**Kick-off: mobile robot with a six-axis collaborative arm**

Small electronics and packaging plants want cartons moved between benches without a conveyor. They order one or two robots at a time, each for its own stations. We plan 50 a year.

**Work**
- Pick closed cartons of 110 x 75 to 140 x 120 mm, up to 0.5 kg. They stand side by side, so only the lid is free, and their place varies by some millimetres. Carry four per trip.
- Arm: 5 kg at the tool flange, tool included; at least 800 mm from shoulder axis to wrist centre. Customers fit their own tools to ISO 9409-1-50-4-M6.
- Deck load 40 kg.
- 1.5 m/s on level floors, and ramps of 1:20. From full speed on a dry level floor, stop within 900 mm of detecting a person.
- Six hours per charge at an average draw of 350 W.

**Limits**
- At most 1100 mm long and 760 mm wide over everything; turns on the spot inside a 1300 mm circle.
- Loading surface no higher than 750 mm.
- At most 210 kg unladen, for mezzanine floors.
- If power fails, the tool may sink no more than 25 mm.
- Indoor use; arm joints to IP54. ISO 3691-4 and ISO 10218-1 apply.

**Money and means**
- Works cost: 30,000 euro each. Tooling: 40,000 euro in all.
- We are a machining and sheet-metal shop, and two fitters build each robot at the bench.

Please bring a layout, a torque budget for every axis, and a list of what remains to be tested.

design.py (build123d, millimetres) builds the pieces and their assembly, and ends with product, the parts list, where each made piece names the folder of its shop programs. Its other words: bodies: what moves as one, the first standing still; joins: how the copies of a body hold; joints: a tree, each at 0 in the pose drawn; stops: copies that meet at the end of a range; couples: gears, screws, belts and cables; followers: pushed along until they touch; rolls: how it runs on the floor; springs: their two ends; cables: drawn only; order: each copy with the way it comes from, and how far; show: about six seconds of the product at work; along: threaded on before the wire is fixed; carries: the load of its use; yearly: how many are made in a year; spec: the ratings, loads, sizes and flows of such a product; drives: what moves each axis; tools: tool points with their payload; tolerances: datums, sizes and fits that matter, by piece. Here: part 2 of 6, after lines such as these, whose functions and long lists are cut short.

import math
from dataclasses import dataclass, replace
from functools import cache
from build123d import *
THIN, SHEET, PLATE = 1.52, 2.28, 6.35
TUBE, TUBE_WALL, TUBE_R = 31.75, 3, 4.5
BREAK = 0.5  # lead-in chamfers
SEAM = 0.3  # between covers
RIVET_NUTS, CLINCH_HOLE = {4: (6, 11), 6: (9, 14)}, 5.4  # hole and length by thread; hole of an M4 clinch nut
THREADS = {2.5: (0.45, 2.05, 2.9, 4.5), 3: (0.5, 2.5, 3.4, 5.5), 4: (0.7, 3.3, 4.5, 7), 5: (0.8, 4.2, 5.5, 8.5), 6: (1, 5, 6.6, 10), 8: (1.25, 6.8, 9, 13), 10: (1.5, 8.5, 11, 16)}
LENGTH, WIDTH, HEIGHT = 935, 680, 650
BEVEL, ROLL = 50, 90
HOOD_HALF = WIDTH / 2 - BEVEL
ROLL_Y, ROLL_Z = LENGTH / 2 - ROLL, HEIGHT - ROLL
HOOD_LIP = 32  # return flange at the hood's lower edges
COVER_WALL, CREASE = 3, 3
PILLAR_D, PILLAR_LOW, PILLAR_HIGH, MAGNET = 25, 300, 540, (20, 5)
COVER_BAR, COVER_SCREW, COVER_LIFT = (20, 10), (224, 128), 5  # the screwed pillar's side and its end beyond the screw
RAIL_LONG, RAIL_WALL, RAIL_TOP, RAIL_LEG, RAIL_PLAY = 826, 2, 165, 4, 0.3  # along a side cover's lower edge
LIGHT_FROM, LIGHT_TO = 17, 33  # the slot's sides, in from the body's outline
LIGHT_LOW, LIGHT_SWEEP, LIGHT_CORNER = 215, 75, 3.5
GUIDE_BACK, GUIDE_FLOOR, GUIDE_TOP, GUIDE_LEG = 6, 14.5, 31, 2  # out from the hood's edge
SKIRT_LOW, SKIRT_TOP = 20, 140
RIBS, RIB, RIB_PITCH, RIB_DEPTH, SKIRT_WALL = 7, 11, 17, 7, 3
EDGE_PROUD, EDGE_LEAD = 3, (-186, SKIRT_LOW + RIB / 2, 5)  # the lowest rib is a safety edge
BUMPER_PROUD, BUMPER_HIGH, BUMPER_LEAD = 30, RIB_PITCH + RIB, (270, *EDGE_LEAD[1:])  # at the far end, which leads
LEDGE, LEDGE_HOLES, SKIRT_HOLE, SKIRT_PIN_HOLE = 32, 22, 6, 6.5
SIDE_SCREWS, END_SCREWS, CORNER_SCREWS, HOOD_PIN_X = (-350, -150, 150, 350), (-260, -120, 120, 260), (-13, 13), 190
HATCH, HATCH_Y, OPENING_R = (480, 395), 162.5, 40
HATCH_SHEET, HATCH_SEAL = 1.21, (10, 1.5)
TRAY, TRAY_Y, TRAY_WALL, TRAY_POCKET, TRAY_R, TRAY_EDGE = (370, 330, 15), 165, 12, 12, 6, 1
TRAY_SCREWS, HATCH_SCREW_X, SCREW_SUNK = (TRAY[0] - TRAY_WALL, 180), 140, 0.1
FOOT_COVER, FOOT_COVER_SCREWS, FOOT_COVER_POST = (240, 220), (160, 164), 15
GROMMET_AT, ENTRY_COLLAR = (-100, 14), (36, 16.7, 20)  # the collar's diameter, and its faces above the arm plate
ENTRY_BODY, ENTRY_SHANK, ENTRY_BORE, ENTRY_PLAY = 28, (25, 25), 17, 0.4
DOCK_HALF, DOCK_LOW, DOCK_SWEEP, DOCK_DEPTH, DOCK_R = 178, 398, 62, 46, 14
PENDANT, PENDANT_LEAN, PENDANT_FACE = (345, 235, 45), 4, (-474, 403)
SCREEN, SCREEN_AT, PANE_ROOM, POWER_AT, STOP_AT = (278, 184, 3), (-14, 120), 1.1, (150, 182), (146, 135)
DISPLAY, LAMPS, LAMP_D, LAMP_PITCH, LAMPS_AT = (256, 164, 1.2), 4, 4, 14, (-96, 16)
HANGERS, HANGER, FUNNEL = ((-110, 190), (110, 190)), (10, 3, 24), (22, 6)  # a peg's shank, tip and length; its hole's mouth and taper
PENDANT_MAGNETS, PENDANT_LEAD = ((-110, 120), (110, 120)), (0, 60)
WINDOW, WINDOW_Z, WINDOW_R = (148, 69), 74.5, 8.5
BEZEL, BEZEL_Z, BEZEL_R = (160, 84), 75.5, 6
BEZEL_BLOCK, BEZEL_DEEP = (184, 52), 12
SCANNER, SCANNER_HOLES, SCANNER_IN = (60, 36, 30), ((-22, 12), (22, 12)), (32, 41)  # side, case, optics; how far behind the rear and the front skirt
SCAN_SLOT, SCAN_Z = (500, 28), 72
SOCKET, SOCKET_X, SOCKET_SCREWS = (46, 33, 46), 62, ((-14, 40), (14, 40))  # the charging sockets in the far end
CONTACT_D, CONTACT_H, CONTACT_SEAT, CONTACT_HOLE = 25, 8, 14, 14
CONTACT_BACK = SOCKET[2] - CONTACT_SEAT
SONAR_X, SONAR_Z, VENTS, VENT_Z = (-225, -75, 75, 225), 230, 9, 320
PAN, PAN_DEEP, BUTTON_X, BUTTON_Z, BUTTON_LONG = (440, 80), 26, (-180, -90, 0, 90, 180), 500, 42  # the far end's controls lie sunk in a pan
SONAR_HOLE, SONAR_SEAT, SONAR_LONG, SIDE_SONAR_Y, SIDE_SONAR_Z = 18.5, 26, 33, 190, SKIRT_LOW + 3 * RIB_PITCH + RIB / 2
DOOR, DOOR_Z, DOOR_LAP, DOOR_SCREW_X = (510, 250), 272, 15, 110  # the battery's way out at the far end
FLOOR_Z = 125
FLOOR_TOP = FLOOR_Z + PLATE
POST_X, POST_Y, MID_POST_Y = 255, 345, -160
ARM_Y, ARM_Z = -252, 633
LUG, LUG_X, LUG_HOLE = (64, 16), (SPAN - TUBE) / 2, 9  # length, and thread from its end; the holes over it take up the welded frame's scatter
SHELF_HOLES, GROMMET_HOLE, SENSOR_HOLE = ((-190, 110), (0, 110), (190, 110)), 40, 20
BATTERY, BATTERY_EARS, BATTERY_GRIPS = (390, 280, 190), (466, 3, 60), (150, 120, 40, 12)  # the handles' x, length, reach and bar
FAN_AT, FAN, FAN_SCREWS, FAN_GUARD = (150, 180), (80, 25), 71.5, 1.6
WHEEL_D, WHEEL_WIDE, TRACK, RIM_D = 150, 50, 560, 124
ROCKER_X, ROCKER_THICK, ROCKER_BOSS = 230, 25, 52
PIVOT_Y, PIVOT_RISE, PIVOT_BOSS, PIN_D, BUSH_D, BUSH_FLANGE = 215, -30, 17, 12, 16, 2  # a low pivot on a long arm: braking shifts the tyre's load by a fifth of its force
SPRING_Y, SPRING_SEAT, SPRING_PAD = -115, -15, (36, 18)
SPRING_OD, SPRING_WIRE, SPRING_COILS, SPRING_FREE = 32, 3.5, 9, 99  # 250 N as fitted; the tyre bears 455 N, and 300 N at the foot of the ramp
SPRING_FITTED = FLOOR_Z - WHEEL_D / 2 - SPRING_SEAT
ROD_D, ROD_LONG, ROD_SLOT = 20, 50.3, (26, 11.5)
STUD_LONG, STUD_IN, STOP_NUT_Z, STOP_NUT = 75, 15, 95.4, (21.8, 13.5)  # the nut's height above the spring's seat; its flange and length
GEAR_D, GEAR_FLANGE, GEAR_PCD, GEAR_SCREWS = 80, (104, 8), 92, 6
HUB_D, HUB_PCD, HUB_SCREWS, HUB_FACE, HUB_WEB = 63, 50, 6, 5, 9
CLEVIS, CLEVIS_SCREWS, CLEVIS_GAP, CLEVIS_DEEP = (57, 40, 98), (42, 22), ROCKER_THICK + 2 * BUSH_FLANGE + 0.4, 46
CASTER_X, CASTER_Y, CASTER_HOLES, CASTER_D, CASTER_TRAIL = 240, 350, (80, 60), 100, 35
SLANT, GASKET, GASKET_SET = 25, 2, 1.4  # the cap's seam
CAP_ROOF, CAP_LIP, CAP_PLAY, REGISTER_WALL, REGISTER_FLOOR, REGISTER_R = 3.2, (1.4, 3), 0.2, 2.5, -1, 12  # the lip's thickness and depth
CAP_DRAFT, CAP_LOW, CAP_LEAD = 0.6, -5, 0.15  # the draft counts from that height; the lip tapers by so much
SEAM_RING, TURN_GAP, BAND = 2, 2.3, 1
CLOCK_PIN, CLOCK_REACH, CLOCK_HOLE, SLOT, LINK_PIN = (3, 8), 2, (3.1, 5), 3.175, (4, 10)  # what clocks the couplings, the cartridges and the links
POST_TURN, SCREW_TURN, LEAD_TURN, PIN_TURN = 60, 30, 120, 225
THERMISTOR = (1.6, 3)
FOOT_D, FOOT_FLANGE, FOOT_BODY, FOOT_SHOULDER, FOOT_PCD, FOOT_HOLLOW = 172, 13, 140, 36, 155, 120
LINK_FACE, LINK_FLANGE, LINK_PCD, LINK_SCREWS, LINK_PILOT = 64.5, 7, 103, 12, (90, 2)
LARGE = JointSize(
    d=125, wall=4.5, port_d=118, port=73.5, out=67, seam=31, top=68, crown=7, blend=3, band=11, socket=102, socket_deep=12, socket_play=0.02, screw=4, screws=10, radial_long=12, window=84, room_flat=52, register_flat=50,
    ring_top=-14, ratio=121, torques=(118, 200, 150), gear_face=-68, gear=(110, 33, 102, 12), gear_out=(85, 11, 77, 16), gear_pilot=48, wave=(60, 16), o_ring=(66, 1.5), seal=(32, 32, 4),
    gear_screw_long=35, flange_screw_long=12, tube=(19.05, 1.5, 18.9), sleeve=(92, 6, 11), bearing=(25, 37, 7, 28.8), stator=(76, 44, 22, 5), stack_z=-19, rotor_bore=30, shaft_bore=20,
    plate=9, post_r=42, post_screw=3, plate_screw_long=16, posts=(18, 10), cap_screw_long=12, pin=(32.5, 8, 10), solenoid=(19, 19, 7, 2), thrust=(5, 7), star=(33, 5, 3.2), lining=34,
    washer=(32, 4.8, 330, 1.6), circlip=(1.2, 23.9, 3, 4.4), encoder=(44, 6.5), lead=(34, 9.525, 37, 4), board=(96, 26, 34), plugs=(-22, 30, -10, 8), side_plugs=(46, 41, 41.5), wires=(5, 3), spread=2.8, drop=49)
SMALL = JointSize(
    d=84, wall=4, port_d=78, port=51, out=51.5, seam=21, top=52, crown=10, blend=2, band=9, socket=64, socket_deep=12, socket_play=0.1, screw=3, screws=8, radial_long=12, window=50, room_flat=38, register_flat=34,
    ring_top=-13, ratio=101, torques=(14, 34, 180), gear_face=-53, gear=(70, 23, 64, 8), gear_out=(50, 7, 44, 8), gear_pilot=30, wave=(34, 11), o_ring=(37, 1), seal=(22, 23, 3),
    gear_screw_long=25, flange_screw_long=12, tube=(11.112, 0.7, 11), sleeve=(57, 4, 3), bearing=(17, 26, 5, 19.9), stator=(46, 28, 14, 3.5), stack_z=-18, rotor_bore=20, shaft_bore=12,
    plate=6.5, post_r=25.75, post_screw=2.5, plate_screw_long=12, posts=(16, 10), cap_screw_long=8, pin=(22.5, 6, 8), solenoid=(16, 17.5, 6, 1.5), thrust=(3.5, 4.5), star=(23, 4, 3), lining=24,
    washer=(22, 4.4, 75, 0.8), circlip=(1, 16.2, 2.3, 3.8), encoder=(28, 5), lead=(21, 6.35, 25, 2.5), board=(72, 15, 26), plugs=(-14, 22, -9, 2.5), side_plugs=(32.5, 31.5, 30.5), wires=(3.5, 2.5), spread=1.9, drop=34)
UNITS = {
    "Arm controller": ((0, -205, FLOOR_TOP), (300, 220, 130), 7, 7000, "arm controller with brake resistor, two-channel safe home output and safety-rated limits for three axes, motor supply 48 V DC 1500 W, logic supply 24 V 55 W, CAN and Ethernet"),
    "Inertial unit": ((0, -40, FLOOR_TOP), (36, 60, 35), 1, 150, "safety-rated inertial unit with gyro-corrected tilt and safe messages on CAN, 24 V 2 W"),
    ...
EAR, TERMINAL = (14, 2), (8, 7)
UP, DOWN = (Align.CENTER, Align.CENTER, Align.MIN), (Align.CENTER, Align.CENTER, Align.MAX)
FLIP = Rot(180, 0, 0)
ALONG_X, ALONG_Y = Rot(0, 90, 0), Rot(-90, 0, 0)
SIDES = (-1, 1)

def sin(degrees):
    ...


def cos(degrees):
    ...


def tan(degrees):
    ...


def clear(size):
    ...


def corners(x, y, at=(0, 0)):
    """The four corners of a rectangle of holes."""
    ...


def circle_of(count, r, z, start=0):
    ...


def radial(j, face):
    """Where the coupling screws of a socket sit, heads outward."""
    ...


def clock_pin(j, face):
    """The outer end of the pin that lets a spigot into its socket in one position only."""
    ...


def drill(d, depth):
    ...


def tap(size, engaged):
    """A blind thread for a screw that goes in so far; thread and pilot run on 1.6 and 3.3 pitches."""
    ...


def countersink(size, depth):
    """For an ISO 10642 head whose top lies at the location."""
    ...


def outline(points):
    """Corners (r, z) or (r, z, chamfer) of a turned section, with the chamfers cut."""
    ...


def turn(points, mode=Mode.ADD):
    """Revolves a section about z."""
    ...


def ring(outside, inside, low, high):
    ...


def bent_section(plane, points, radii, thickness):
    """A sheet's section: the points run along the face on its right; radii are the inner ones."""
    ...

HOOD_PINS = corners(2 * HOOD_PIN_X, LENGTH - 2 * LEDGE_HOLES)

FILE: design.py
# ---------------------------------------------------------------- running gear

def make_rocker():
    """The origin is on the wheel's axle, and z runs along it; x is fore and aft, y is up."""
    pad_x, pad_y = SPRING_PAD
    with BuildPart() as p:
        with BuildSketch():
            with BuildLine():
                FilletPolyline((SPRING_Y - pad_x / 2, SPRING_SEAT), (SPRING_Y - pad_x / 2, SPRING_SEAT - pad_y), (SPRING_Y + pad_x, SPRING_SEAT - pad_y), (0, PIVOT_RISE - PIVOT_BOSS),
                               (PIVOT_Y, PIVOT_RISE - PIVOT_BOSS), (PIVOT_Y, PIVOT_RISE + PIVOT_BOSS), (0, ROCKER_BOSS / 2), (0, SPRING_SEAT), radius=[4, 4, 0, 0, 0, 0, 0, 0], close=True)
            make_face()
            Circle(ROCKER_BOSS)
            with Locations((PIVOT_Y, PIVOT_RISE)):
                Circle(PIVOT_BOSS)
            fillet([v for v in vertices() if abs(math.hypot(v.X, v.Y) - ROCKER_BOSS) < 0.01 and abs(v.Y) > 1], 12)
        extrude(amount=ROCKER_THICK / 2, both=True)
        Hole(GEAR_D / 2)
        with Locations((PIVOT_Y, PIVOT_RISE)):
            Hole(BUSH_D / 2)
        chamfer([e for e in edges().filter_by(GeomType.CIRCLE) if round(2 * e.radius) in (GEAR_D, BUSH_D) and e.is_closed], BREAK)
        with Locations(circle_of(GEAR_SCREWS, GEAR_PCD / 2, 0)):
            Hole(5 / 2)
        with Locations(Pos(SPRING_Y, SPRING_SEAT) * ALONG_Y):
            drill(clear(8), pad_y)
    return p.part


PIVOT_LOCK, PIVOT_LOCK_LONG = Pos((CLEVIS[0] + CLEVIS_GAP) / 4, 0, -CLEVIS[2]) * FLIP, 12


def make_clevis():
    """The origin is in the face that bears on the base plate."""
    wide, long, high = CLEVIS
    pin = WHEEL_D / 2 + PIVOT_RISE - FLOOR_Z
    with BuildPart() as p:
        Box(wide, long, high, align=DOWN)
        with Locations((0, 0, -high)):
            Box(CLEVIS_GAP, long, CLEVIS_DEEP, align=UP, mode=Mode.SUBTRACT)
        with Locations(Pos(0, 0, pin) * ALONG_X):
            Hole(PIN_D / 2, wide)
        with Locations(corners(*CLEVIS_SCREWS)):
            tap(6, 16 - PLATE)
        with Locations(PIVOT_LOCK):
            drill(5, PIVOT_LOCK_LONG + PIN_D / 2)
    return p.part


def pivot_bush():
    with BuildPart() as p:
        turn([(PIN_D / 2 + 0.025, -12), (BUSH_D / 2 + 0.02, -12, BREAK), (BUSH_D / 2 + 0.02, 0), (11, 0), (11, BUSH_FLANGE), (PIN_D / 2 + 0.025, BUSH_FLANGE)])
    return p.part


def make_spring_rod():
    """Guides the spring, and stops the wheel's rise. The nut on its stud stops the drop."""
    with BuildPart() as p:
        turn([(0, 0), (ROD_D / 2, 0, BREAK), (ROD_D / 2, ROD_LONG, BREAK), (0, ROD_LONG)])
        with Locations(FLIP):
            tap(8, 12)
        with Locations((0, 0, ROD_LONG)):
            tap(10, STUD_IN)
    return p.part


def make_wheel_spring():
    return ring(SPRING_OD, SPRING_OD - 2 * SPRING_WIRE, 0, SPRING_FITTED)


GEAR_FACE = ROCKER_X + ROCKER_THICK / 2 - TRACK / 2  # along the axle, from the wheel's middle


def wheel_drive():
    """Servo motor with brake and safety encoder, and planetary gear; the origin is the wheel's middle, and z points outward."""
    flange, motor = GEAR_FACE + GEAR_FLANGE[1], GEAR_FACE - 58
    with BuildPart() as p:
        turn([(0, motor), (GEAR_D / 2 - 0.5, motor, 2), (GEAR_D / 2 - 0.5, GEAR_FACE - 11), (GEAR_D / 2 - 0.02, GEAR_FACE - 10), (GEAR_D / 2 - 0.02, GEAR_FACE), (GEAR_FLANGE[0] / 2, GEAR_FACE),
              (GEAR_FLANGE[0] / 2, flange, 1), (GEAR_D / 2, flange), (GEAR_D / 2, -5, 1), (HUB_D / 2 + 0.1, -5), (HUB_D / 2 + 0.1, -25), (0, -25)])
        with BuildSketch(Plane.XY.offset(motor)):
            RectangleRounded(60, 60, 10)
        extrude(amount=-160)
        with Locations((-30, 0, motor - 135)):
            Box(14, 30, 24)  # sockets for the motor, the brake and the encoder's two outputs
        with Locations(circle_of(GEAR_SCREWS, GEAR_PCD / 2, flange)):
            drill(clear(5), GEAR_FLANGE[1])
    return p.part


def wheel_drive_output():
    with BuildPart() as p:
        turn([(0, -24.9), (HUB_D / 2, -24.9), (HUB_D / 2, HUB_FACE, BREAK), (0, HUB_FACE)])
        with Locations(circle_of(HUB_SCREWS, HUB_PCD / 2, HUB_FACE)):
            drill(6, 10)
    return p.part


def make_wheel_hub():
    half, rim, web = WHEEL_WIDE / 2, RIM_D / 2 + 0.12, HUB_FACE + HUB_WEB
    with BuildPart() as p:
        turn([(rim - 7, -half, BREAK), (rim, -half, 1), (rim, half, 1), (rim - 7, half, BREAK), (rim - 7, web), (16, web, BREAK), (16, HUB_FACE, BREAK), (HUB_D / 2 + 0.02, HUB_FACE),
              (HUB_D / 2 + 0.02, HUB_FACE - 3, BREAK), (rim - 7, HUB_FACE - 3)])
        with Locations(circle_of(HUB_SCREWS, HUB_PCD / 2, web)):
            drill(clear(6), HUB_WEB)
    return p.part


def tyre():
    with BuildPart() as p:
        turn([(RIM_D / 2, -WHEEL_WIDE / 2), (WHEEL_D / 2, -WHEEL_WIDE / 2, 3), (WHEEL_D / 2, WHEEL_WIDE / 2, 3), (RIM_D / 2, WHEEL_WIDE / 2)])
    return p.part


def caster_plate():
    with BuildPart() as p:
        with BuildSketch():
            RectangleRounded(CASTER_HOLES[0] + 20, CASTER_HOLES[1] + 24, 10)
            with Locations(corners(*CASTER_HOLES)):
                Circle(clear(8) / 2, mode=Mode.SUBTRACT)
        extrude(amount=-4)
        turn([(0, -4), (32, -4), (32, -10), (12, -10), (12, -15), (15, -15), (15, -17), (0, -17)])
    return p.part


def caster_fork():
    axle = CASTER_D / 2 - FLOOR_Z
    with BuildPart() as p:
        with BuildSketch(Plane.YZ):
            with BuildLine():
                FilletPolyline((22, -20), (-26, -20), (-CASTER_TRAIL - 16, axle - 12), (-CASTER_TRAIL + 12, axle - 12), radius=[0, 0, 10, 10], close=True)
            make_face()
        extrude(amount=21, both=True)
        Box(34, 200, 200, align=DOWN, mode=Mode.SUBTRACT)
        turn([(12.05, -10.1), (33, -10.1), (33, -21), (15.1, -21), (15.1, -14.9), (12.05, -14.9)])
        with Locations(Pos(0, -CASTER_TRAIL, axle) * ALONG_X):
            Cylinder(6, 48)
    return p.part


def caster_wheel():
    with BuildPart() as p:
        r = CASTER_D / 2
        turn([(6.03, -16.8), (14, -16.8), (16, -8), (r - 14, -8), (r - 12, -16), (r, -16, 3), (r, 16, 3), (r - 12, 16), (r - 14, 8), (16, 8), (14, 16.8), (6.03, 16.8)])
    return p.part


# ---------------------------------------------------------------- covers

def skirt_section():
    """The extrusion's outline, (y, z): hollow ribs, a web behind the grooves and the safety edge, and a ledge that lies on the base plate."""
    front, back, web = [], [], RIB_DEPTH + SKIRT_WALL
    for k in range(1, RIBS):
        low = SKIRT_LOW + k * RIB_PITCH
        front += [(RIB_DEPTH, low), (0, low), (0, low + RIB), (RIB_DEPTH, low + RIB)]
        back += [(web, low + SKIRT_WALL), (SKIRT_WALL, low + SKIRT_WALL), (SKIRT_WALL, low + RIB - SKIRT_WALL), (web, low + RIB - SKIRT_WALL)]
    ledge = [(web, FLOOR_TOP), (LEDGE, FLOOR_TOP), (LEDGE, FLOOR_TOP + SKIRT_WALL), (web, FLOOR_TOP + SKIRT_WALL), (web, SKIRT_TOP)]
    return [(web, SKIRT_LOW), (RIB_DEPTH, SKIRT_LOW), *front, (RIB_DEPTH, SKIRT_TOP), *ledge[::-1], *back[::-1]]


MITRE = 22.5
SKIRT_SIDE_LONG, SKIRT_END_LONG, SKIRT_CORNER_LONG = LENGTH - 2 * BEVEL - SEAM, WIDTH - 2 * BEVEL - SEAM, round(BEVEL / cos(45) - SEAM, 1)


SOCKET_Z = FLOOR_Z - SOCKET[1] / 2
REAR_WINDOWS = [(0, BEZEL_Z, BEZEL[0] + 1, BEZEL[1] + 1)]
FRONT_WINDOWS = [(0, SCAN_Z, *SCAN_SLOT), *((s * SOCKET_X, SOCKET_Z, SOCKET[0] + 1, SOCKET[1] + 1) for s in SIDES)]
SIDE_SEATS = [(s * SIDE_SONAR_Y, SIDE_SONAR_Z) for s in SIDES]  # the sensors lie behind the ribs
SIDE_HOLES = [*((*seat, SONAR_HOLE) for seat in SIDE_SEATS), EDGE_LEAD]
OUTWARD = Rot(90, 0, 0)  # turns z out of a skirt's face


def skirt(length, screws, pins=(), windows=(), holes=(), seats=()):
    """windows are (x, z, width, height), holes (x, z, diameter), seats (x, z)."""
    with BuildPart() as p:
        with BuildSketch(Plane.YZ):
            Polygon(skirt_section()[::-1], align=None)
        extrude(amount=length / 2, both=True)
        for s in SIDES:
            split(bisect_by=Plane((s * length / 2, 0, 0), z_dir=(-s * cos(MITRE), -sin(MITRE), 0)))
        with Locations([(x, LEDGE_HOLES, FLOOR_TOP + SKIRT_WALL) for x in screws]):
            drill(SKIRT_HOLE, SKIRT_WALL)
        for x in pins:
            with Locations((x, LEDGE_HOLES, FLOOR_TOP + SKIRT_WALL)):
                drill(SKIRT_PIN_HOLE, SKIRT_WALL)
        for x, z, wide, high in windows:
            with BuildSketch(Plane.XZ):
                with Locations((x, z)):
                    RectangleRounded(wide, high, BEZEL_R)
            extrude(amount=-LEDGE, mode=Mode.SUBTRACT)
        for x, z, d in holes:
            with Locations(Pos(x, 0, z) * OUTWARD):
                drill(d, LEDGE)
        for x, z in seats:
            with Locations(Pos(x, 0, z) * OUTWARD):
                drill(SONAR_SEAT, RIB_DEPTH)
    return p.part


def make_side_skirt():
    return skirt(SKIRT_SIDE_LONG, SIDE_SCREWS, holes=SIDE_HOLES, seats=SIDE_SEATS)


def make_corner_skirt():
    return skirt(SKIRT_CORNER_LONG, CORNER_SCREWS)


def make_rear_skirt():
    return skirt(SKIRT_END_LONG, END_SCREWS, (-HOOD_PIN_X, HOOD_PIN_X), REAR_WINDOWS)


def make_front_skirt():
    return skirt(SKIRT_END_LONG, END_SCREWS, (-HOOD_PIN_X, HOOD_PIN_X), FRONT_WINDOWS, [BUMPER_LEAD])


def plan_of(grown):
    """The skirt's outline from above, grown by so much all round."""
    with BuildSketch() as plan:
        Rectangle(WIDTH + 2 * grown, LENGTH + 2 * grown)
        chamfer(vertices(), BEVEL + grown * (1 - tan(MITRE)))
    return plan.sketch


FRONT_CORNER = LENGTH / 2 - BEVEL


def safety_edge():
    """Runs from one of the far corners round the pendant's end to the other, with a lead at each side."""
    with BuildPart() as p:
        with BuildSketch(Plane.XY.offset(SKIRT_LOW)):
            add(plan_of(EDGE_PROUD))
            add(plan_of(-RIB_DEPTH), mode=Mode.SUBTRACT)
        extrude(amount=RIB)
        split(bisect_by=Plane.XZ.offset(SEAM - FRONT_CORNER))
    return p.part


def front_bumper():
    """Foam round a switching strip, across the far end and its corners."""
    with BuildPart() as p:
        for low, high, inside in ((0, RIB, -RIB_DEPTH), (RIB, BUMPER_HIGH, 0)):
            with BuildSketch(Plane.XY.offset(SKIRT_LOW + low)):
                add(plan_of(BUMPER_PROUD))
                add(plan_of(inside), mode=Mode.SUBTRACT)
                with Locations((0, FRONT_CORNER)):
                    Rectangle(WIDTH + 2 * EDGE_PROUD, LENGTH, align=(Align.CENTER, Align.MIN), mode=Mode.INTERSECT)
            extrude(amount=high - low)
    return p.part


BEZEL_LOW, WINDOW_TOP = BEZEL_Z - BEZEL[1] / 2 - 4, WINDOW_Z + WINDOW[1] / 2


def make_scanner_bezel():
    """Stands like the rear skirt, whose window its rim fills; the rear scanner hangs under its roof."""
    with BuildPart() as p:
        with Locations((0, BEZEL_DEEP, BEZEL_LOW)):
            Box(BEZEL_BLOCK[0], BEZEL_BLOCK[1] - BEZEL_DEEP, FLOOR_Z - BEZEL_LOW, align=(Align.CENTER, Align.MIN, Align.MIN))
        with BuildSketch(Plane.XZ):
            with Locations((0, BEZEL_Z)):
                RectangleRounded(*BEZEL, BEZEL_R)
        extrude(amount=-BEZEL_DEEP)
        with BuildSketch(Plane.XZ):
            with Locations((0, WINDOW_Z)):
                RectangleRounded(*WINDOW, WINDOW_R)
        extrude(amount=-BEZEL_BLOCK[1], mode=Mode.SUBTRACT)
        with Locations([(x, SCANNER_IN[0] + y, FLOOR_Z) for x, y in SCANNER_HOLES]):
            drill(clear(4), FLOOR_Z - WINDOW_TOP)
    return p.part


def make_charging_socket():
    """Insulates one contact, and stands like the front skirt."""
    with BuildPart() as p:
        with BuildSketch(Plane.XZ):
            with Locations((0, SOCKET_Z)):
                RectangleRounded(*SOCKET[:2], BEZEL_R)
        extrude(amount=-SOCKET[2])
        with Locations(Pos(0, 0, SOCKET_Z) * OUTWARD):
            drill(CONTACT_D + 0.3, CONTACT_SEAT)
            drill(CONTACT_HOLE, SOCKET[2])
        with Locations([(x, y, FLOOR_Z) for x, y in SOCKET_SCREWS]):
            tap(5, 20 - PLATE)
    return p.part


def make_charging_contact():
    """Its stem reaches through the socket, so that the cable's lug is clamped on metal"""
    stem = CONTACT_HOLE / 2 - 0.1
    with BuildPart() as p:
        turn([(0, -CONTACT_BACK), (stem, -CONTACT_BACK, BREAK), (stem, 0), (CONTACT_D / 2, 0, BREAK), (CONTACT_D / 2, CONTACT_H, 1.5), (0, CONTACT_H)])
        with Locations(Pos(0, 0, -CONTACT_BACK) * FLIP):
            tap(6, 8)
    return p.part


DOOR_BOLTS = [(s * (DOOR[0] - DOOR_LAP) / 2, DOOR_Z) for s in SIDES] + corners(2 * DOOR_SCREW_X, DOOR[1] - DOOR_LAP, (0, DOOR_Z))


def make_service_door():
    """Lies on the hood's far end."""
    with BuildPart() as p:
        with BuildSketch():
            with Locations((0, DOOR_Z)):
                RectangleRounded(*DOOR, 12)
            for d, spots in ((SONAR_HOLE, [(x, SONAR_Z) for x in SONAR_X]), (clear(4), DOOR_BOLTS)):
                with Locations(spots):
                    Circle(d / 2, mode=Mode.SUBTRACT)
            with Locations((0, VENT_Z)):
                with GridLocations(16, 0, VENTS, 1):
                    SlotOverall(70, 5, rotation=90, mode=Mode.SUBTRACT)
        extrude(amount=THIN)
    return p.part


def make_hood():
    """Deck and both ends in one sheet."""
    end, half = LENGTH / 2, HOOD_HALF - SEAM
    section = bent_section(Plane.YZ, [(end - HOOD_LIP, SKIRT_TOP), (end, SKIRT_TOP), (end, HEIGHT), (-end, HEIGHT), (-end, SKIRT_TOP), (HOOD_LIP - end, SKIRT_TOP)], [1.5, ROLL - THIN, ROLL - THIN, 1.5], THIN)
    with BuildPart() as p:
        extrude(section, half, both=True)
        with BuildSketch(Plane.XY.offset(HEIGHT)):
            with Locations((0, HATCH_Y)):
                RectangleRounded(*HATCH, OPENING_R)
            with Locations((0, ARM_Y)):
                RectangleRounded(*FOOT_COVER, OPENING_R)
            with Locations(corners(2 * POST_X, 2 * POST_Y)):
                Circle(3.5)
        extrude(amount=-THIN, mode=Mode.SUBTRACT)
        with BuildSketch(Plane.XZ.offset(end)):  # the pendant's recess, up the end and on round the roll
            with Locations((0, DOCK_LOW)):
                Rectangle(2 * DOCK_HALF, ROLL_Z - DOCK_LOW, align=(Align.CENTER, Align.MIN))
            fillet(vertices().group_by(Axis.Y)[0], DOCK_R)
        extrude(amount=-THIN, mode=Mode.SUBTRACT)
        with BuildSketch(Plane.YZ):
            with Locations((-ROLL_Y, ROLL_Z)):
                Polygon((0, 0), (-2 * ROLL * cos(DOCK_SWEEP), 2 * ROLL * sin(DOCK_SWEEP)), (-2 * ROLL, 0), align=None)
        extrude(amount=DOCK_HALF, both=True, mode=Mode.SUBTRACT)
        with BuildSketch(Plane.XZ.offset(-end)):  # control pan and door of the far end
            with Locations((0, BUTTON_Z)):
                RectangleRounded(*PAN, 6)
            with Locations((0, DOOR_Z)):
                RectangleRounded(DOOR[0] - 2 * DOOR_LAP, DOOR[1] - 2 * DOOR_LAP, 10)
            with Locations(DOOR_BOLTS):
                Circle(CLINCH_HOLE / 2)
        extrude(amount=THIN, mode=Mode.SUBTRACT)
        with Locations([(x, y, SKIRT_TOP + THIN) for x, y in HOOD_PINS]):
            drill(7, THIN)
    return p.part


def make_control_pan():
    """Welded behind the hood's far end, so that no control stands out of it. z = 0 is the face that they sit on."""
    bend, rim = 1.5, PAN_DEEP - THIN
    ends, sides = [bent_section(plane, [(-half, rim), (-half, -THIN), (half, -THIN), (half, rim)], [bend, bend], THIN) for plane, half in ((Plane.XZ, PAN[0] / 2 + THIN), (Plane.YZ, PAN[1] / 2 + THIN))]
    with BuildPart() as p:
        extrude(sides, PAN[0] / 2 - bend, both=True)
        extrude(ends, PAN[1] / 2 - bend - 2, both=True)
        with Locations([(x, 0) for x in BUTTON_X]):
            drill(22.3, THIN)
    return p.part


# The pendant's own frame: x across, y up its face from the lower edge, z out of the face.
DOCK = Pos(0, *PENDANT_FACE) * Rot(90 - PENDANT_LEAN, 0, 0)
DOCK_FLOOR = -6


def make_pendant_dock():
    """A pan that is welded behind the hood's recess; its sides follow the hood's inner face."""
    bend, back = 1.5, -DOCK_DEPTH - THIN
    centre = (DOCK.inverse() * Pos(0, -ROLL_Y, ROLL_Z)).position
    inner = ROLL - THIN - SEAM
    front = lambda y: centre.Z + (inner + (y - centre.Y) * sin(PENDANT_LEAN)) / cos(PENDANT_LEAN)
    rise = lambda z: centre.Y + math.sqrt(inner**2 - (z - centre.Z) ** 2)
    low, top, flat = DOCK_FLOOR + bend, rise(back + THIN + bend), -DOCK_DEPTH + bend
    sides = bent_section(Plane.XZ.offset(-low), [(-DOCK_HALF - THIN, flat + 1), (-DOCK_HALF - THIN, back), (DOCK_HALF + THIN, back), (DOCK_HALF + THIN, flat + 1)], [bend, bend], THIN)
    floor = bent_section(Plane.YZ, [(DOCK_FLOOR - THIN, front(DOCK_FLOOR - THIN)), (DOCK_FLOOR - THIN, back), (low + 1, back)], [bend], THIN)
    with BuildPart() as p:
        extrude(sides, top - low, dir=(0, 1, 0))
        with BuildSketch(Plane.YZ.offset(DOCK_HALF), Plane.YZ.offset(-DOCK_HALF - THIN)):
            with BuildLine():
                tangent = (centre.Y - inner * sin(PENDANT_LEAN), centre.Z + inner * cos(PENDANT_LEAN))
                Polyline((top, flat), (low, flat), (low, front(low)), tangent)
                RadiusArc(tangent, (top, flat), inner)
            make_face()
        extrude(amount=THIN, dir=(1, 0, 0))
        extrude(floor, DOCK_HALF - bend - 2, both=True)
        with Locations([(x, y, -DOCK_DEPTH) for x, y in HANGERS]):
            drill(clear(5), THIN)
        with Locations((*PENDANT_LEAD, -DOCK_DEPTH)):
            drill(GROMMET_HOLE, THIN)
    return p.part


def hanger_peg():
    shank, tip, long = HANGER
    with BuildPart() as p:
        turn([(2.5, 0), (shank / 2, 0), (shank / 2, 0.6 * long), (tip / 2, long), (0, long), (0, 9), (2.5, 9)])
    return p.part


def pendant():
    wide, high, thick = PENDANT
    left = -wide / 2 + 2
    with BuildPart() as p:
        with BuildSketch():
            with BuildLine():
                FilletPolyline((left, 0), (left + wide - 35, 0), (left + wide, STOP_AT[1]), (left + wide, high), (left, high), radius=[14, 14, 300, 20, 14], close=True)
            make_face()
        extrude(amount=-thick)
        fillet(edges().group_by(Axis.Z)[-1], 5)
        chamfer(edges().group_by(Axis.Z)[0], 6)
        with Locations(SCREEN_AT):
            Box(SCREEN[0] + 2 * PANE_ROOM, SCREEN[1] + 2 * PANE_ROOM, SCREEN[2] + 1, align=DOWN, mode=Mode.SUBTRACT)
        with Locations(LAMPS_AT):  # lenses of the status lamps
            with GridLocations(LAMP_PITCH, 0, LAMPS, 1):
                Cone(LAMP_D / 2, LAMP_D / 3, 1, align=UP)
        hole = HANGER[0] + 0.4
        with Locations([Pos(x, y - 0.2, -thick) * FLIP for x, y in HANGERS]):  # funnels that find the pegs
            drill(hole, HANGER[2])
            Cone(hole / 2, FUNNEL[0] / 2, FUNNEL[1], align=DOWN, mode=Mode.SUBTRACT)
        with Locations([Pos(x, y, -DOCK_DEPTH) * FLIP for x, y in PENDANT_MAGNETS]):
            drill(MAGNET[0] + 0.1, MAGNET[1])
    return p.part


def pendant_screen():
    """The display lies a step behind its frame."""
    with BuildPart() as p:
        Box(*SCREEN, align=DOWN)
        Box(*DISPLAY, align=DOWN, mode=Mode.SUBTRACT)
    return p.part


def knob(d, low, high, edge):
    with BuildPart() as p:
        with Locations((0, 0, low)):
            Cylinder(d / 2, high - low, align=UP)
        fillet(edges().sort_by(Axis.Z)[-1], edge)
    return p.part


def slab(long, wide, high):
    with BuildPart() as p:
        Box(long, wide, high, align=DOWN)
    return p.part


# A side cover's own frame: x along the body, y up, z outward from the hood's edge.
COVER_FRAMES = [Pos(s * HOOD_HALF, 0, 0) * Rot(0, 0, 90 * s) * Rot(90, 0, 0) for s in SIDES]


def cover_form(wall, low, deep=0):
    """The side cover's outer shape, less that wall, from z = -deep and y = low on."""
    shift = wall / cos(45)
    with BuildPart() as p:
        with BuildSketch(Plane.XY.offset(-deep - 10)):
            with Locations((0, low)):
                Rectangle(LENGTH + 2 * (deep - shift), HEIGHT + deep - shift - low, align=(Align.CENTER, Align.MIN))
            fillet(vertices().group_by(Axis.Y)[-1], ROLL + deep - shift)
        extrude(amount=BEVEL - wall + deep + 10)
        chamfer([e for e in edges().group_by(Axis.Z)[-1] if e.center().Y > low + 1], BEVEL - wall + deep)
        fillet([e for e in edges().group_by(Axis.Z)[-1] if e.center().Y > low + 1], CREASE + COVER_WALL - wall)
        split(bisect_by=Plane.XY.offset(-deep))
    return p.part


def light_band(side, near, far, short=0.0, z=0):
    """A strip that follows the body's outline between two distances from it, up the end and round the roll."""
    outer, inner, sweep = ROLL - near, ROLL - far, LIGHT_SWEEP - math.degrees(short / (ROLL - LIGHT_TO))
    at = lambda r, a: (side * (ROLL_Y + r * cos(a)), ROLL_Z + r * sin(a))
    with BuildSketch(Plane.XY.offset(z)) as band:
        with BuildLine():
            Polyline(at(outer, 0), (side * (ROLL_Y + outer), LIGHT_LOW + short), (side * (ROLL_Y + inner), LIGHT_LOW + short), at(inner, 0))
            ThreePointArc(at(inner, 0), at(inner, sweep / 2), at(inner, sweep))
            Line(at(inner, sweep), at(outer, sweep))
            ThreePointArc(at(outer, sweep), at(outer, sweep / 2), at(outer, 0))
        make_face()
    return band.sketch


def light_slot(side):
    band = light_band(side, LIGHT_FROM, LIGHT_TO)
    return band.face().fillet_2d(LIGHT_CORNER, [v for v in band.vertices() if abs(v.Y - ROLL_Z) > 1])


def make_side_cover():
    outside, inside, slots = cover_form(0, SKIRT_TOP), cover_form(COVER_WALL, SKIRT_TOP - 10, 5), [light_slot(s) for s in SIDES]
    with BuildPart() as p:
        add(outside)
        add(inside, mode=Mode.SUBTRACT)
        for slot in slots:
            extrude(slot, BEVEL, dir=(0, 0, 1), mode=Mode.SUBTRACT)
    return p.part


def light_guide(side):
    """An opal angle that is glued into the slot; its leg glows toward the end of the body."""
    near, far = LIGHT_FROM + 0.1, LIGHT_TO - 0.1
    floor, leg = light_band(side, near, far, LIGHT_CORNER, GUIDE_BACK), light_band(side, far - GUIDE_LEG, far, LIGHT_CORNER, GUIDE_FLOOR)
    with BuildPart() as p:
        extrude(floor, GUIDE_FLOOR - GUIDE_BACK, dir=(0, 0, 1))
        extrude(leg, GUIDE_TOP - GUIDE_FLOOR, dir=(0, 0, 1))
    return p.part


def make_left_light_guide():
    return light_guide(-1)


def make_right_light_guide():
    return light_guide(1)


def led_strip():
    """Lies on the back of a light guide"""
    band = light_band(1, LIGHT_FROM + 3, LIGHT_TO - 3, 2 * LIGHT_CORNER)
    with BuildPart() as p:
        extrude(band, 1.5, both=True)
    return p.part


PILLAR_LONG, COVER_REACH = WIDTH / 2 - COVER_WALL - POST_X - TUBE / 2, WIDTH / 2 - COVER_WALL - COVER_SCREW[0]


def make_cover_pillar():
    """Lies on the shelf and reaches along z to the side cover."""
    side, beyond = COVER_BAR
    with BuildPart() as p:
        with Locations((0, 0, -beyond)):
            Box(side, side, beyond + COVER_REACH, align=(Align.CENTER, Align.MIN, Align.MIN))
        with Locations(Pos(0, side, 0) * ALONG_Y):
            drill(clear(5), side)
    return p.part


def rail_section():
    """(y, z) as for the skirt: a flange that is glued to the side cover, and two legs that straddle the skirt's top edge."""
    outer, inner, low, roof = RIB_DEPTH - RAIL_PLAY, RIB_DEPTH + SKIRT_WALL + RAIL_PLAY, SKIRT_TOP - RAIL_LEG, SKIRT_TOP + SKIRT_WALL
    return outline([(COVER_WALL, RAIL_TOP), (COVER_WALL, SKIRT_TOP), (outer - RAIL_WALL, SKIRT_TOP), (outer - RAIL_WALL, low), (outer, low, 1), (outer, SKIRT_TOP), (inner, SKIRT_TOP), (inner, low, 1),
                    (inner + RAIL_WALL, low), (inner + RAIL_WALL, roof), (COVER_WALL + RAIL_WALL, roof), (COVER_WALL + RAIL_WALL, RAIL_TOP)])


def make_cover_rail():
    """Sets the side cover's height, and holds its lower edge off the wheel."""
    with BuildPart() as p:
        with BuildSketch(Plane.YZ):
            Polygon(rail_section(), align=None)
        extrude(amount=RAIL_LONG / 2, both=True)
    return p.part


def make_magnet_pillar():
    with BuildPart() as p:
        turn([(0, MAGNET[1]), (MAGNET[0] / 2 + 0.05, MAGNET[1]), (MAGNET[0] / 2 + 0.05, 0), (PILLAR_D / 2, 0, BREAK), (PILLAR_D / 2, PILLAR_LONG, BREAK), (0, PILLAR_LONG)])
    return p.part


HATCH_BOLTS = [(s * HATCH_SCREW_X, 0) for s in SIDES]  # from the tray's middle


def make_hatch():
    with BuildPart() as p:
        with BuildSketch():
            RectangleRounded(HATCH[0] - 1, HATCH[1] - 1, OPENING_R - 0.5)
            with Locations([(x, y + TRAY_Y - HATCH_Y) for x, y in corners(*TRAY_SCREWS) + HATCH_BOLTS]):
                Circle(clear(4) / 2, mode=Mode.SUBTRACT)
        extrude(amount=HATCH_SHEET)
    return p.part


def make_hatch_seal():
    """Glued to the hatch's rim, it laps the gap; the hatch is screwed down a little below the deck, so that the seal's lip bears on it."""
    wide, thick = HATCH_SEAL
    with BuildPart() as p:
        with BuildSketch():
            RectangleRounded(HATCH[0] + 6, HATCH[1] + 6, OPENING_R + 3)
            offset(amount=-wide, mode=Mode.SUBTRACT)
        extrude(amount=thick)
    return p.part


POCKET = ((TRAY[0] - 3 * TRAY_WALL) / 2, (TRAY[1] - 3 * TRAY_WALL) / 2)
POCKETS = corners(POCKET[0] + TRAY_WALL, POCKET[1] + TRAY_WALL)


def make_tray():
    with BuildPart() as p:
        with BuildSketch():
            RectangleRounded(*TRAY[:2], TRAY_R)
        extrude(amount=TRAY[2])
        with BuildSketch(Plane.XY.offset(TRAY[2])):
            with Locations(POCKETS):
                RectangleRounded(*POCKET, TRAY_R)
        extrude(amount=-TRAY_POCKET, mode=Mode.SUBTRACT)
        chamfer(edges().group_by(Axis.Z)[-1], TRAY_EDGE)
        with Locations([Pos(x, y) * FLIP for x, y in corners(*TRAY_SCREWS)]):
            tap(4, 10 - HATCH_SHEET)
        with Locations([(x, y, TRAY[2] - SCREW_SUNK) for x, y in HATCH_BOLTS]):
            countersink(4, TRAY[2])
    return p.part

def make_foot_cover():
    with BuildPart() as p:
        with BuildSketch():
            RectangleRounded(FOOT_COVER[0] - 3, FOOT_COVER[1] - 3, OPENING_R - 1.5)
            Circle(FOOT_BODY / 2 + 4, mode=Mode.SUBTRACT)
            with Locations(GROMMET_AT):
                Circle(ENTRY_BODY / 2 + ENTRY_PLAY, mode=Mode.SUBTRACT)
            with Locations(corners(*FOOT_COVER_SCREWS)):
                Circle(clear(4) / 2, mode=Mode.SUBTRACT)
        extrude(amount=THIN)
    return p.part


# ---------------------------------------------------------------- electrical units

def terminals(name):
    """The keyed sockets along the top of a unit, in its own frame."""
    (long, wide, high), count = UNITS[name][1:3]
    return [(long * ((k + 0.5) / count - 0.5), wide / 2 - TERMINAL[0], high + TERMINAL[1]) for k in range(count)]


def unit(name):
    long, wide, high = UNITS[name][1]
    with BuildPart() as p:
        Box(long, wide, high, align=UP)
        chamfer(edges().filter_by(Axis.X).group_by(Axis.Z)[-1], 2)
        Box(long + 2 * EAR[0], 0.6 * wide, EAR[1], align=UP)
        with Locations([(s * (long + EAR[0]) / 2, 0) for s in SIDES]):
            Hole(clear(4) / 2)
        with Locations(terminals(name)):
            Box(min(TERMINAL[0], long / UNITS[name][2] - 1.5), TERMINAL[0] + 2, TERMINAL[1], align=DOWN)
        if wide >= 64:
            with Locations((0, -10, high)):
                with GridLocations(0, 10, 1, int(wide / 10) - 4):
                    Box(long, 5, 5, align=DOWN, mode=Mode.SUBTRACT)  # cooling ribs
    return p.part


BATTERY_TERMINALS = [(x, BATTERY[1] / 2 + 10, BATTERY[2] - 30) for x in (-45, 0, 45)]


def battery():
    """A rack module: ears, handles and plugs are on its front."""
    front, middle, (x, long, reach, bar) = BATTERY[1] / 2, BATTERY[2] / 2, BATTERY_GRIPS
    with BuildPart() as p:
        Box(*BATTERY, align=UP)
        fillet(edges(), 5)
        with Locations((0, front, middle)):
            Box(*BATTERY_EARS, align=(Align.CENTER, Align.MIN, Align.CENTER))
        with Locations([Pos(s * LUG_X, front + BATTERY_EARS[1], middle) * ALONG_Y for s in SIDES]):
            drill(LUG_HOLE, BATTERY_EARS[1])
        with BuildSketch(Plane.YZ.offset(-x), Plane.YZ.offset(x)):
            with Locations((front, middle)):
                RectangleRounded(2 * reach, long, bar + 4)
                RectangleRounded(2 * (reach - bar), long - 2 * bar, 4, mode=Mode.SUBTRACT)
        extrude(amount=bar / 2, both=True)
        with Locations(BATTERY_TERMINALS):
            Box(26, 10, 18, align=(Align.CENTER, Align.MAX, Align.CENTER))
    return p.part


def fan():
    with BuildPart() as p:
        with BuildSketch():
            RectangleRounded(FAN[0], FAN[0], 4)
            Circle(FAN[0] / 2 - 3, mode=Mode.SUBTRACT)
            Circle(16)
            with PolarLocations(26, 7):
                Rectangle(25, 9, rotation=20)
            with Locations(corners(FAN_SCREWS, FAN_SCREWS)):
                Circle(clear(4) / 2, mode=Mode.SUBTRACT)
        extrude(amount=FAN[1])
    return p.part


def fan_guard():
    with BuildPart() as p:
        with BuildSketch():
            for r in range(38, 6, -7):
                Circle(r)
                Circle(r - FAN_GUARD, mode=Mode.SUBTRACT)
            with PolarLocations(FAN_SCREWS * cos(45) / 2, 4, 45):
                Rectangle(FAN_SCREWS * cos(45), FAN_GUARD)
            with Locations(corners(FAN_SCREWS, FAN_SCREWS)):
                Circle(4)
                Circle(clear(4) / 2, mode=Mode.SUBTRACT)
        extrude(amount=FAN_GUARD)
    return p.part


def scanner():
    """Hangs with its optics below; the origin is in the top face."""
    side, case, optics = SCANNER
    with BuildPart() as p:
        Box(side, side, case, align=DOWN)
        fillet(edges().filter_by(Axis.Z), 6)
        turn([(0, -case), (27, -case), (24, -case - optics, 4), (0, -case - optics)])
        with Locations(*SCANNER_HOLES):
            drill(4, 10)
    return p.part


def panel_device(thread, head, high, long):
    """A button or sensor for a round hole: head above z = 0, threaded barrel below."""
    with BuildPart() as p:
        neck = thread / 2 + 3
        turn([(0, -long), (thread / 2 - 1, -long), (thread / 2 - 1, -14), (thread / 2, -14), (thread / 2, 0), (neck, 0), (neck, high / 2), (head / 2, high / 2), (head / 2, high, high / 5), (0, high)])
    return p.part


def charging_inlet():
    with BuildPart() as p:
        add(panel_device(22, 30, 10, BUTTON_LONG))
        with Locations(circle_of(3, 5, 10)):
            drill(3.5, 12)
    return p.part


def key_switch():
    with BuildPart() as p:
        add(panel_device(22, 30, 12, BUTTON_LONG))
        with Locations((0, 0, 12)):
            Box(2, 8, 10, align=DOWN, mode=Mode.SUBTRACT)
    return p.part


# ---------------------------------------------------------------- joint modules

def port_frame(face):
    """z points out of the port."""
    return Pos(face, 0, 0) * ALONG_X


def seam_plane(j, lift=0.0):
    return Plane((0, 0, j.seam), x_dir=(cos(SLANT), 0, sin(SLANT)), z_dir=(-sin(SLANT), 0, cos(SLANT))).offset(lift)


def posts(j, z):
    return circle_of(3, j.post_r, z, POST_TURN)


def gear_screws(j, z):
    return circle_of(j.gear[3], j.gear[2] / 2, z, 180 / j.gear[3])


def cartridge_pin(j, z):
    return Pos(j.gear[2] / 2, 0, z)


@cache
def socket_cut(j):
    """What is turned from a port that takes an output flange: bore and the band's rebate. The face is at z = 0."""
    r, rebate = j.socket / 2, j.port_d / 2 - BAND
    with BuildPart() as p:
        turn([(0, 1), (r + BREAK + 1, 1), (r, -BREAK), (r, -j.socket_deep), (0, -j.socket_deep)])
        turn([(rebate, 1), (rebate + 12, 1), (rebate + 12, -j.band), (rebate, -j.band)])
    return p.part


def drill_socket(j, frame):
    with Locations([frame * spot for spot in radial(j, 0)]):
        countersink(j.screw, j.radial_r - j.socket / 2 + 1)
    with Locations(frame * clock_pin(j, 0) * Pos(0, 0, 2)):
        drill(CLOCK_PIN[0], CLOCK_PIN[1] + 2)


def cut_socket(j, frame):
    cutter = socket_cut(j)
    with Locations(frame):
        add(cutter, mode=Mode.SUBTRACT)
    drill_socket(j, frame)


@cache
def housing_outside(j):
    """Barrel and port as cast, longer than they end up."""
    with BuildPart() as p:
        with Locations((0, 0, j.end - 10)):
            Cylinder(j.d / 2, j.top - j.end + 20, align=UP)
        with Locations(ALONG_X):
            Cylinder(j.port_d / 2, j.port + 10, align=UP, rotation=(0, 0, 180))
        fillet([e for e in edges() if e.geom_type not in (GeomType.LINE, GeomType.CIRCLE)], j.blend)
    return p.part


@cache
def housing_core(j, stock, reach):
    """The room inside, with that stock on the bores, running out of all three ends so far"""
    front, ring_r, room, far = j.gear[0] / 2 - stock, j.ring_bore / 2 - stock, j.room / 2, j.top + reach
    with BuildPart() as p:
        with BuildSketch(Plane.XZ):
            with BuildLine():
                FilletPolyline((0, j.end - reach), (front, j.end - reach), (front, j.shoulder - stock), (ring_r, j.shoulder - stock), (ring_r, j.ring_top), (room, j.ring_top), (room, far), (0, far),
                               radius=[0, 0, stock, 0, 0, 3, 0, 0], close=True)
            make_face()
        revolve(axis=Axis.Z)
        if j.room_flat < room:
            with Locations((j.room_flat, 0, j.ring_top)):
                Box(j.d, j.d, 2 * far, align=(Align.MIN, Align.CENTER, Align.MIN), mode=Mode.SUBTRACT)
        with BuildSketch(Plane.YZ):  # the cables' way into the port
            Circle(j.window / 2)
            split(bisect_by=Plane.XZ.offset(-j.ring_top - 4), keep=Keep.BOTTOM)
            fillet([v for v in vertices() if v.Y < -1], 6)
        extrude(amount=j.port + reach)
    return p.part


def register_outline(j):
    """The bore that takes the cap's lip."""
    with BuildSketch(Plane.XY.offset(REGISTER_FLOOR)) as outline_:
        Circle(j.register / 2)
        with Locations((j.register_flat, 0)):
            Rectangle(j.d, j.d, align=(Align.MIN, Align.CENTER), mode=Mode.SUBTRACT)
        fillet([v for v in outline_.vertices() if v.X > 0], REGISTER_R)
    return outline_.sketch


def housing(j, face):
    outside, room, register = housing_outside(j), housing_core(j, 0, 20), register_outline(j)
    with BuildPart() as p:
        add(outside)
        add(room, mode=Mode.SUBTRACT)
        split(bisect_by=Plane.XY.offset(j.end))
        split(bisect_by=Plane.YZ.offset(face), keep=Keep.BOTTOM)
        split(bisect_by=seam_plane(j), keep=Keep.BOTTOM)
        extrude(register, j.top, dir=(0, 0, 1), mode=Mode.SUBTRACT)
        with Locations(cartridge_pin(j, j.shoulder) * FLIP):
            drill(*CLOCK_HOLE)
        turn([(0, j.end), (j.gear[0] / 2 + BREAK, j.end), (j.gear[0] / 2, j.end + BREAK), (0, j.end + BREAK)], Mode.SUBTRACT)
        with Locations([spot * FLIP for spot in gear_screws(j, j.shoulder)]):
            tap(j.screw, j.gear_screw_long - j.gear[1] + j.gear_out[1] - j.sleeve[1])
    return p.part


def socket_housing(j):
    blank = housing(j, j.port)
    with BuildPart() as p:
        add(blank)
        cut_socket(j, port_frame(j.port))
    return p.part


def make_shoulder_housing():
    return socket_housing(LARGE)


def make_wrist_housing():
    return socket_housing(SMALL)


def link_screws(z):
    return circle_of(LINK_SCREWS, LINK_PCD / 2, z, 180 / LINK_SCREWS)


LINK_SCREW_LONG, LINK_SCREW_SEAT, LINK_SCREW_HEAD = 10, 2.8, 7.5
LINK_PIN_AT, LINK_PIN_DEEP, LINK_PIN_HOLE = Pos(0, LINK_PCD / 2), 6, (4.1, 4.5)


def make_arm_housing():
    """Like the shoulder housing, but with its port faced and tapped for a link flange."""
    blank, port = housing(LARGE, LINK_FACE), port_frame(LINK_FACE)
    with BuildPart() as p:
        add(blank)
        with Locations(port):
            drill(LINK_PILOT[0], LINK_PILOT[1] + 0.5)
        with Locations([port * spot for spot in link_screws(0)]):
            tap(4, LINK_SCREW_LONG - LINK_SCREW_SEAT)
        with Locations(port * LINK_PIN_AT):
            drill(LINK_PIN[0], LINK_PIN_DEEP)
    return p.part


def cap(j):
    """Its lip sits in the housing's register and passes knocks on to it; the screws only hold it down."""
    r, boss, lip = j.d / 2, j.post_screw + 1.8, j.register / 2 - CAP_PLAY
    inner, roof = lip - CAP_LIP[0], j.top - CAP_ROOF
    drafted = lambda radius, z: (radius - (z - CAP_LOW) * tan(CAP_DRAFT), z)
    with BuildPart() as skirt_:
        for lift, radius in ((-CAP_LIP[1] * cos(SLANT), lip - CAP_LEAD), (GASKET_SET, lip)):
            with BuildSketch(seam_plane(j, lift)):
                with Locations((lift * tan(SLANT), 0)):
                    Ellipse(radius / cos(SLANT), radius)
        loft()
        turn([(0, CAP_LOW), (inner, CAP_LOW), drafted(inner, roof), (0, roof)], Mode.SUBTRACT)
        split(bisect_by=Plane((j.register_flat - REGISTER_R, 0, j.top), z_dir=(1, 0, -0.05)), keep=Keep.BOTTOM)
    with BuildPart() as p:
        with BuildSketch(Plane.XZ):
            with BuildLine():
                FilletPolyline((r, CAP_LOW), drafted(r, j.top), (0, j.top), (0, roof), drafted(inner, roof), (inner, CAP_LOW), radius=[0, j.crown, 0, 0, j.crown - CAP_ROOF - 1, 0], close=True)
            make_face()
        revolve(axis=Axis.Z)
        split(bisect_by=seam_plane(j, GASKET_SET))
        add(skirt_.part)
        with Locations(posts(j, j.post_top - 1.5)):  # bosses that find the posts
            Cone(boss, boss + 0.2, j.top - j.post_top, align=UP)
            Cylinder(boss - 1.3, 1.5, align=UP, mode=Mode.SUBTRACT)
        with Locations(posts(j, j.top - SCREW_SUNK)):
            countersink(j.post_screw, j.top - j.post_top)
    return p.part


def gasket(j):
    """Closed-cell foam; it lies in the seam's plane, flush with both housing and cap."""
    shift = round(GASKET_SET * tan(SLANT) / 2, 1)
    with BuildPart() as p:
        with BuildSketch():
            with Locations((shift, 0)):
                Ellipse(j.d / 2 / cos(SLANT) - shift, j.d / 2)
            Ellipse(j.register / 2 / cos(SLANT), j.register / 2, mode=Mode.SUBTRACT)
        extrude(amount=GASKET)
    return p.part


def band(j):
    """Bought 4% under size; drawn as it lies, stretched, in its rebate"""
    return ring(j.port_d, j.port_d - 2 * BAND, -j.band + 0.1, -0.1)


def seam_ring(j):
    return ring(j.port_d + 2, j.collar + 0.3, 0, SEAM_RING)


def flange_screws(j):
    return [spot * FLIP for spot in circle_of(j.gear_out[3], j.gear_out[2] / 2, -j.out - j.spigot + j.screw + 0.3)]


def clock_slot_top(j, face):
    return face - j.socket_deep / 2 + CLOCK_PIN[0] / 2 + 0.5


def cut_spigot(j, face):
    """The threads for the coupling screws, and the slot for the socket's pin."""
    gap = j.radial_r - j.socket / 2
    with Locations([spot * Pos(0, 0, -gap) for spot in radial(j, face)]):
        tap(j.screw, j.radial_long - gap)
    with BuildSketch(Plane.XY.offset(clock_slot_top(j, face))) as slot:
        with Locations((j.socket / 2, 0)):
            SlotCenterToCenter(2 * CLOCK_REACH, SLOT)
    extrude(slot.sketch, -j.spigot, mode=Mode.SUBTRACT)


def output_flange(j):
    """The cable tube is pressed in up to the lip, whose flared mouth keeps the cables off the tube's edge."""
    spigot, nose, top, pilot = (j.socket - j.socket_play) / 2, -j.out - j.spigot, -j.out + SEAM_RING, j.gear_out[0] / 2 + 0.02
    seat, mouth = j.tube[2] / 2 - 0.015, j.tube_bore / 2
    with BuildPart() as p:
        turn([(seat, j.tube_start), (mouth, j.tube_start), (mouth, nose, 1), (spigot, nose, 0.8), (spigot, -j.out), (j.collar / 2, -j.out, 0.3), (j.collar / 2, top, 0.3),
              (pilot, top, BREAK), (pilot, j.gear_face), (seat, j.gear_face, BREAK)])
        with Locations(flange_screws(j)):
            drill(clear(j.screw), j.spigot)
            Cylinder(THREADS[j.screw][3] / 2 + 0.25, j.screw + 1, align=UP, mode=Mode.SUBTRACT)
        cut_spigot(j, -j.out)
    return p.part


def cable_tube(j):
    """Ground all along."""
    r = j.tube[2] / 2
    with BuildPart() as p:
        turn([(j.tube_bore / 2, j.tube_start), (r, j.tube_start, 0.2), (r, j.tube_end, 0.2), (j.tube_bore / 2, j.tube_end)])
    return p.part


def gear_fixed(j):
    """The flexspline with the crossed roller bearing's outer ring, and the rear ring that centres the motor."""
    cup, front, pilot = j.wave[0] / 2 + 0.15, j.gear_face + j.gear_out[1], j.gear_pilot / 2
    with BuildPart() as p:
        turn([(cup, j.wave_z), (cup + 0.4, j.wave_z), (cup + 0.4, j.gear_back - 2), (j.gear_out[0] / 2 + 0.05, j.gear_back - 2), (j.gear_out[0] / 2 + 0.05, front),
              (j.gear[0] / 2 - 0.02, front, 0.3), (j.gear[0] / 2 - 0.02, j.gear_back, BREAK), (pilot, j.gear_back, 0.3), (pilot, j.pilot_z), (cup, j.pilot_z)])
        with Locations(gear_screws(j, j.gear_back)):
            drill(clear(j.screw), j.gear[1])
    return p.part


def gear_output(j):
    """The circular spline with the bearing's inner ring, and the front wall that takes a shaft seal."""
    bore, groove, cord, seal, wall = j.wave[0] / 2 + 0.7, j.o_ring[0] / 2, j.o_ring[1], j.seal[0] / 2, j.wave_z - 1
    with BuildPart() as p:
        turn([(seal, j.gear_face, 0.3), (groove - 0.1 * cord, j.gear_face), (groove - 0.1 * cord, j.gear_face + 0.8 * cord), (groove + 1.25 * cord, j.gear_face + 0.8 * cord), (groove + 1.25 * cord, j.gear_face),
              (j.gear_out[0] / 2, j.gear_face, 0.3), (j.gear_out[0] / 2, j.gear_back - 2.1), (bore, j.gear_back - 2.1), (bore, wall), (seal - 1.5, wall), (seal - 1.5, wall - BREAK), (seal, wall - BREAK)])
        with Locations([spot * FLIP for spot in circle_of(j.gear_out[3], j.gear_out[2] / 2, j.gear_face)]):
            drill(j.screw, 9)
    return p.part


def wave_generator(j):
    low, hub = j.wave_z, j.seat / 2 + 3
    with BuildPart() as p:
        turn([(j.seat / 2, low), (j.wave[0] / 2, low), (j.wave[0] / 2, low + 0.6 * j.wave[1]), (hub, low + 0.6 * j.wave[1]), (hub, low + j.wave[1]), (j.seat / 2, low + j.wave[1], 0.3)])
    return p.part


def o_ring(j):
    with BuildPart() as p:
        Torus((j.o_ring[0] + j.o_ring[1]) / 2, j.o_ring[1] / 2)
    return p.part


def plate_screws(j, z):
    return circle_of(3, j.post_r, z, SCREW_TURN)


def motor_sleeve(j):
    """Carries the stator, the front bearing and the rear shaft seal."""
    outside, rear, flange, stator = j.sleeve[0] / 2, j.sleeve[2], j.gear[0] / 2 - 0.05, j.stator[0] / 2 + 0.025
    seat, wall_top, pilot, seal, neck = j.bearing[1] / 2 - 0.005, j.bearing_z + j.bearing[2], j.gear_pilot / 2 - 0.01, j.seal[1] / 2, j.bearing[0] / 2 + 1
    with BuildPart() as p:
        turn([(seal, j.pilot_z, 0.3), (pilot, j.pilot_z, BREAK), (pilot, j.gear_back), (flange, j.gear_back, BREAK), (flange, j.shoulder, BREAK), (outside, j.shoulder), (outside, rear, BREAK), (stator, rear, BREAK),
              (stator, j.stack_z), (stator - 1.5, j.stack_z), (stator - 1.5, wall_top), (seat, wall_top, BREAK), (seat, j.bearing_z), (j.lip / 2, j.bearing_z), (j.lip / 2, j.bearing_z - 1), (neck, j.bearing_z - 1),
              (neck, j.pilot_z + j.seal[2]), (seal, j.pilot_z + j.seal[2])])
        with Locations(gear_screws(j, j.shoulder)):
            drill(clear(j.screw), j.sleeve[1])
        with Locations(cartridge_pin(j, j.shoulder)):
            drill(CLOCK_PIN[0], j.sleeve[1])
        with Locations(plate_screws(j, rear)):
            tap(j.post_screw, j.plate_screw_long - j.plate)
    return p.part


def stator(j):
    (outside, bore, stack, turns), low = j.stator, j.stack_z
    with BuildPart() as p:
        turn([(bore / 2 + 1, low - turns, 1), (outside / 2 - 2, low - turns, 1), (outside / 2 - 2, low), (outside / 2, low), (outside / 2, low + stack), (outside / 2 - 2, low + stack),
              (outside / 2 - 2, low + stack + turns, 0.3), (bore / 2 + 1, low + stack + turns, 1), (bore / 2 + 1, low + stack), (bore / 2, low + stack), (bore / 2, low), (bore / 2 + 1, low)])
    return p.part


def thermistor_place(j):
    """On the end turns, beside the motor's leads."""
    return Rot(0, 0, LEAD_TURN) * Pos(j.lead[0] - (j.lead[3] + THERMISTOR[0]) / 2, 0, j.windings)


def rotor(j):
    return ring(j.stator[1] - 1, j.rotor_bore + 0.05, j.stack_z, j.stack_z + j.stator[2])
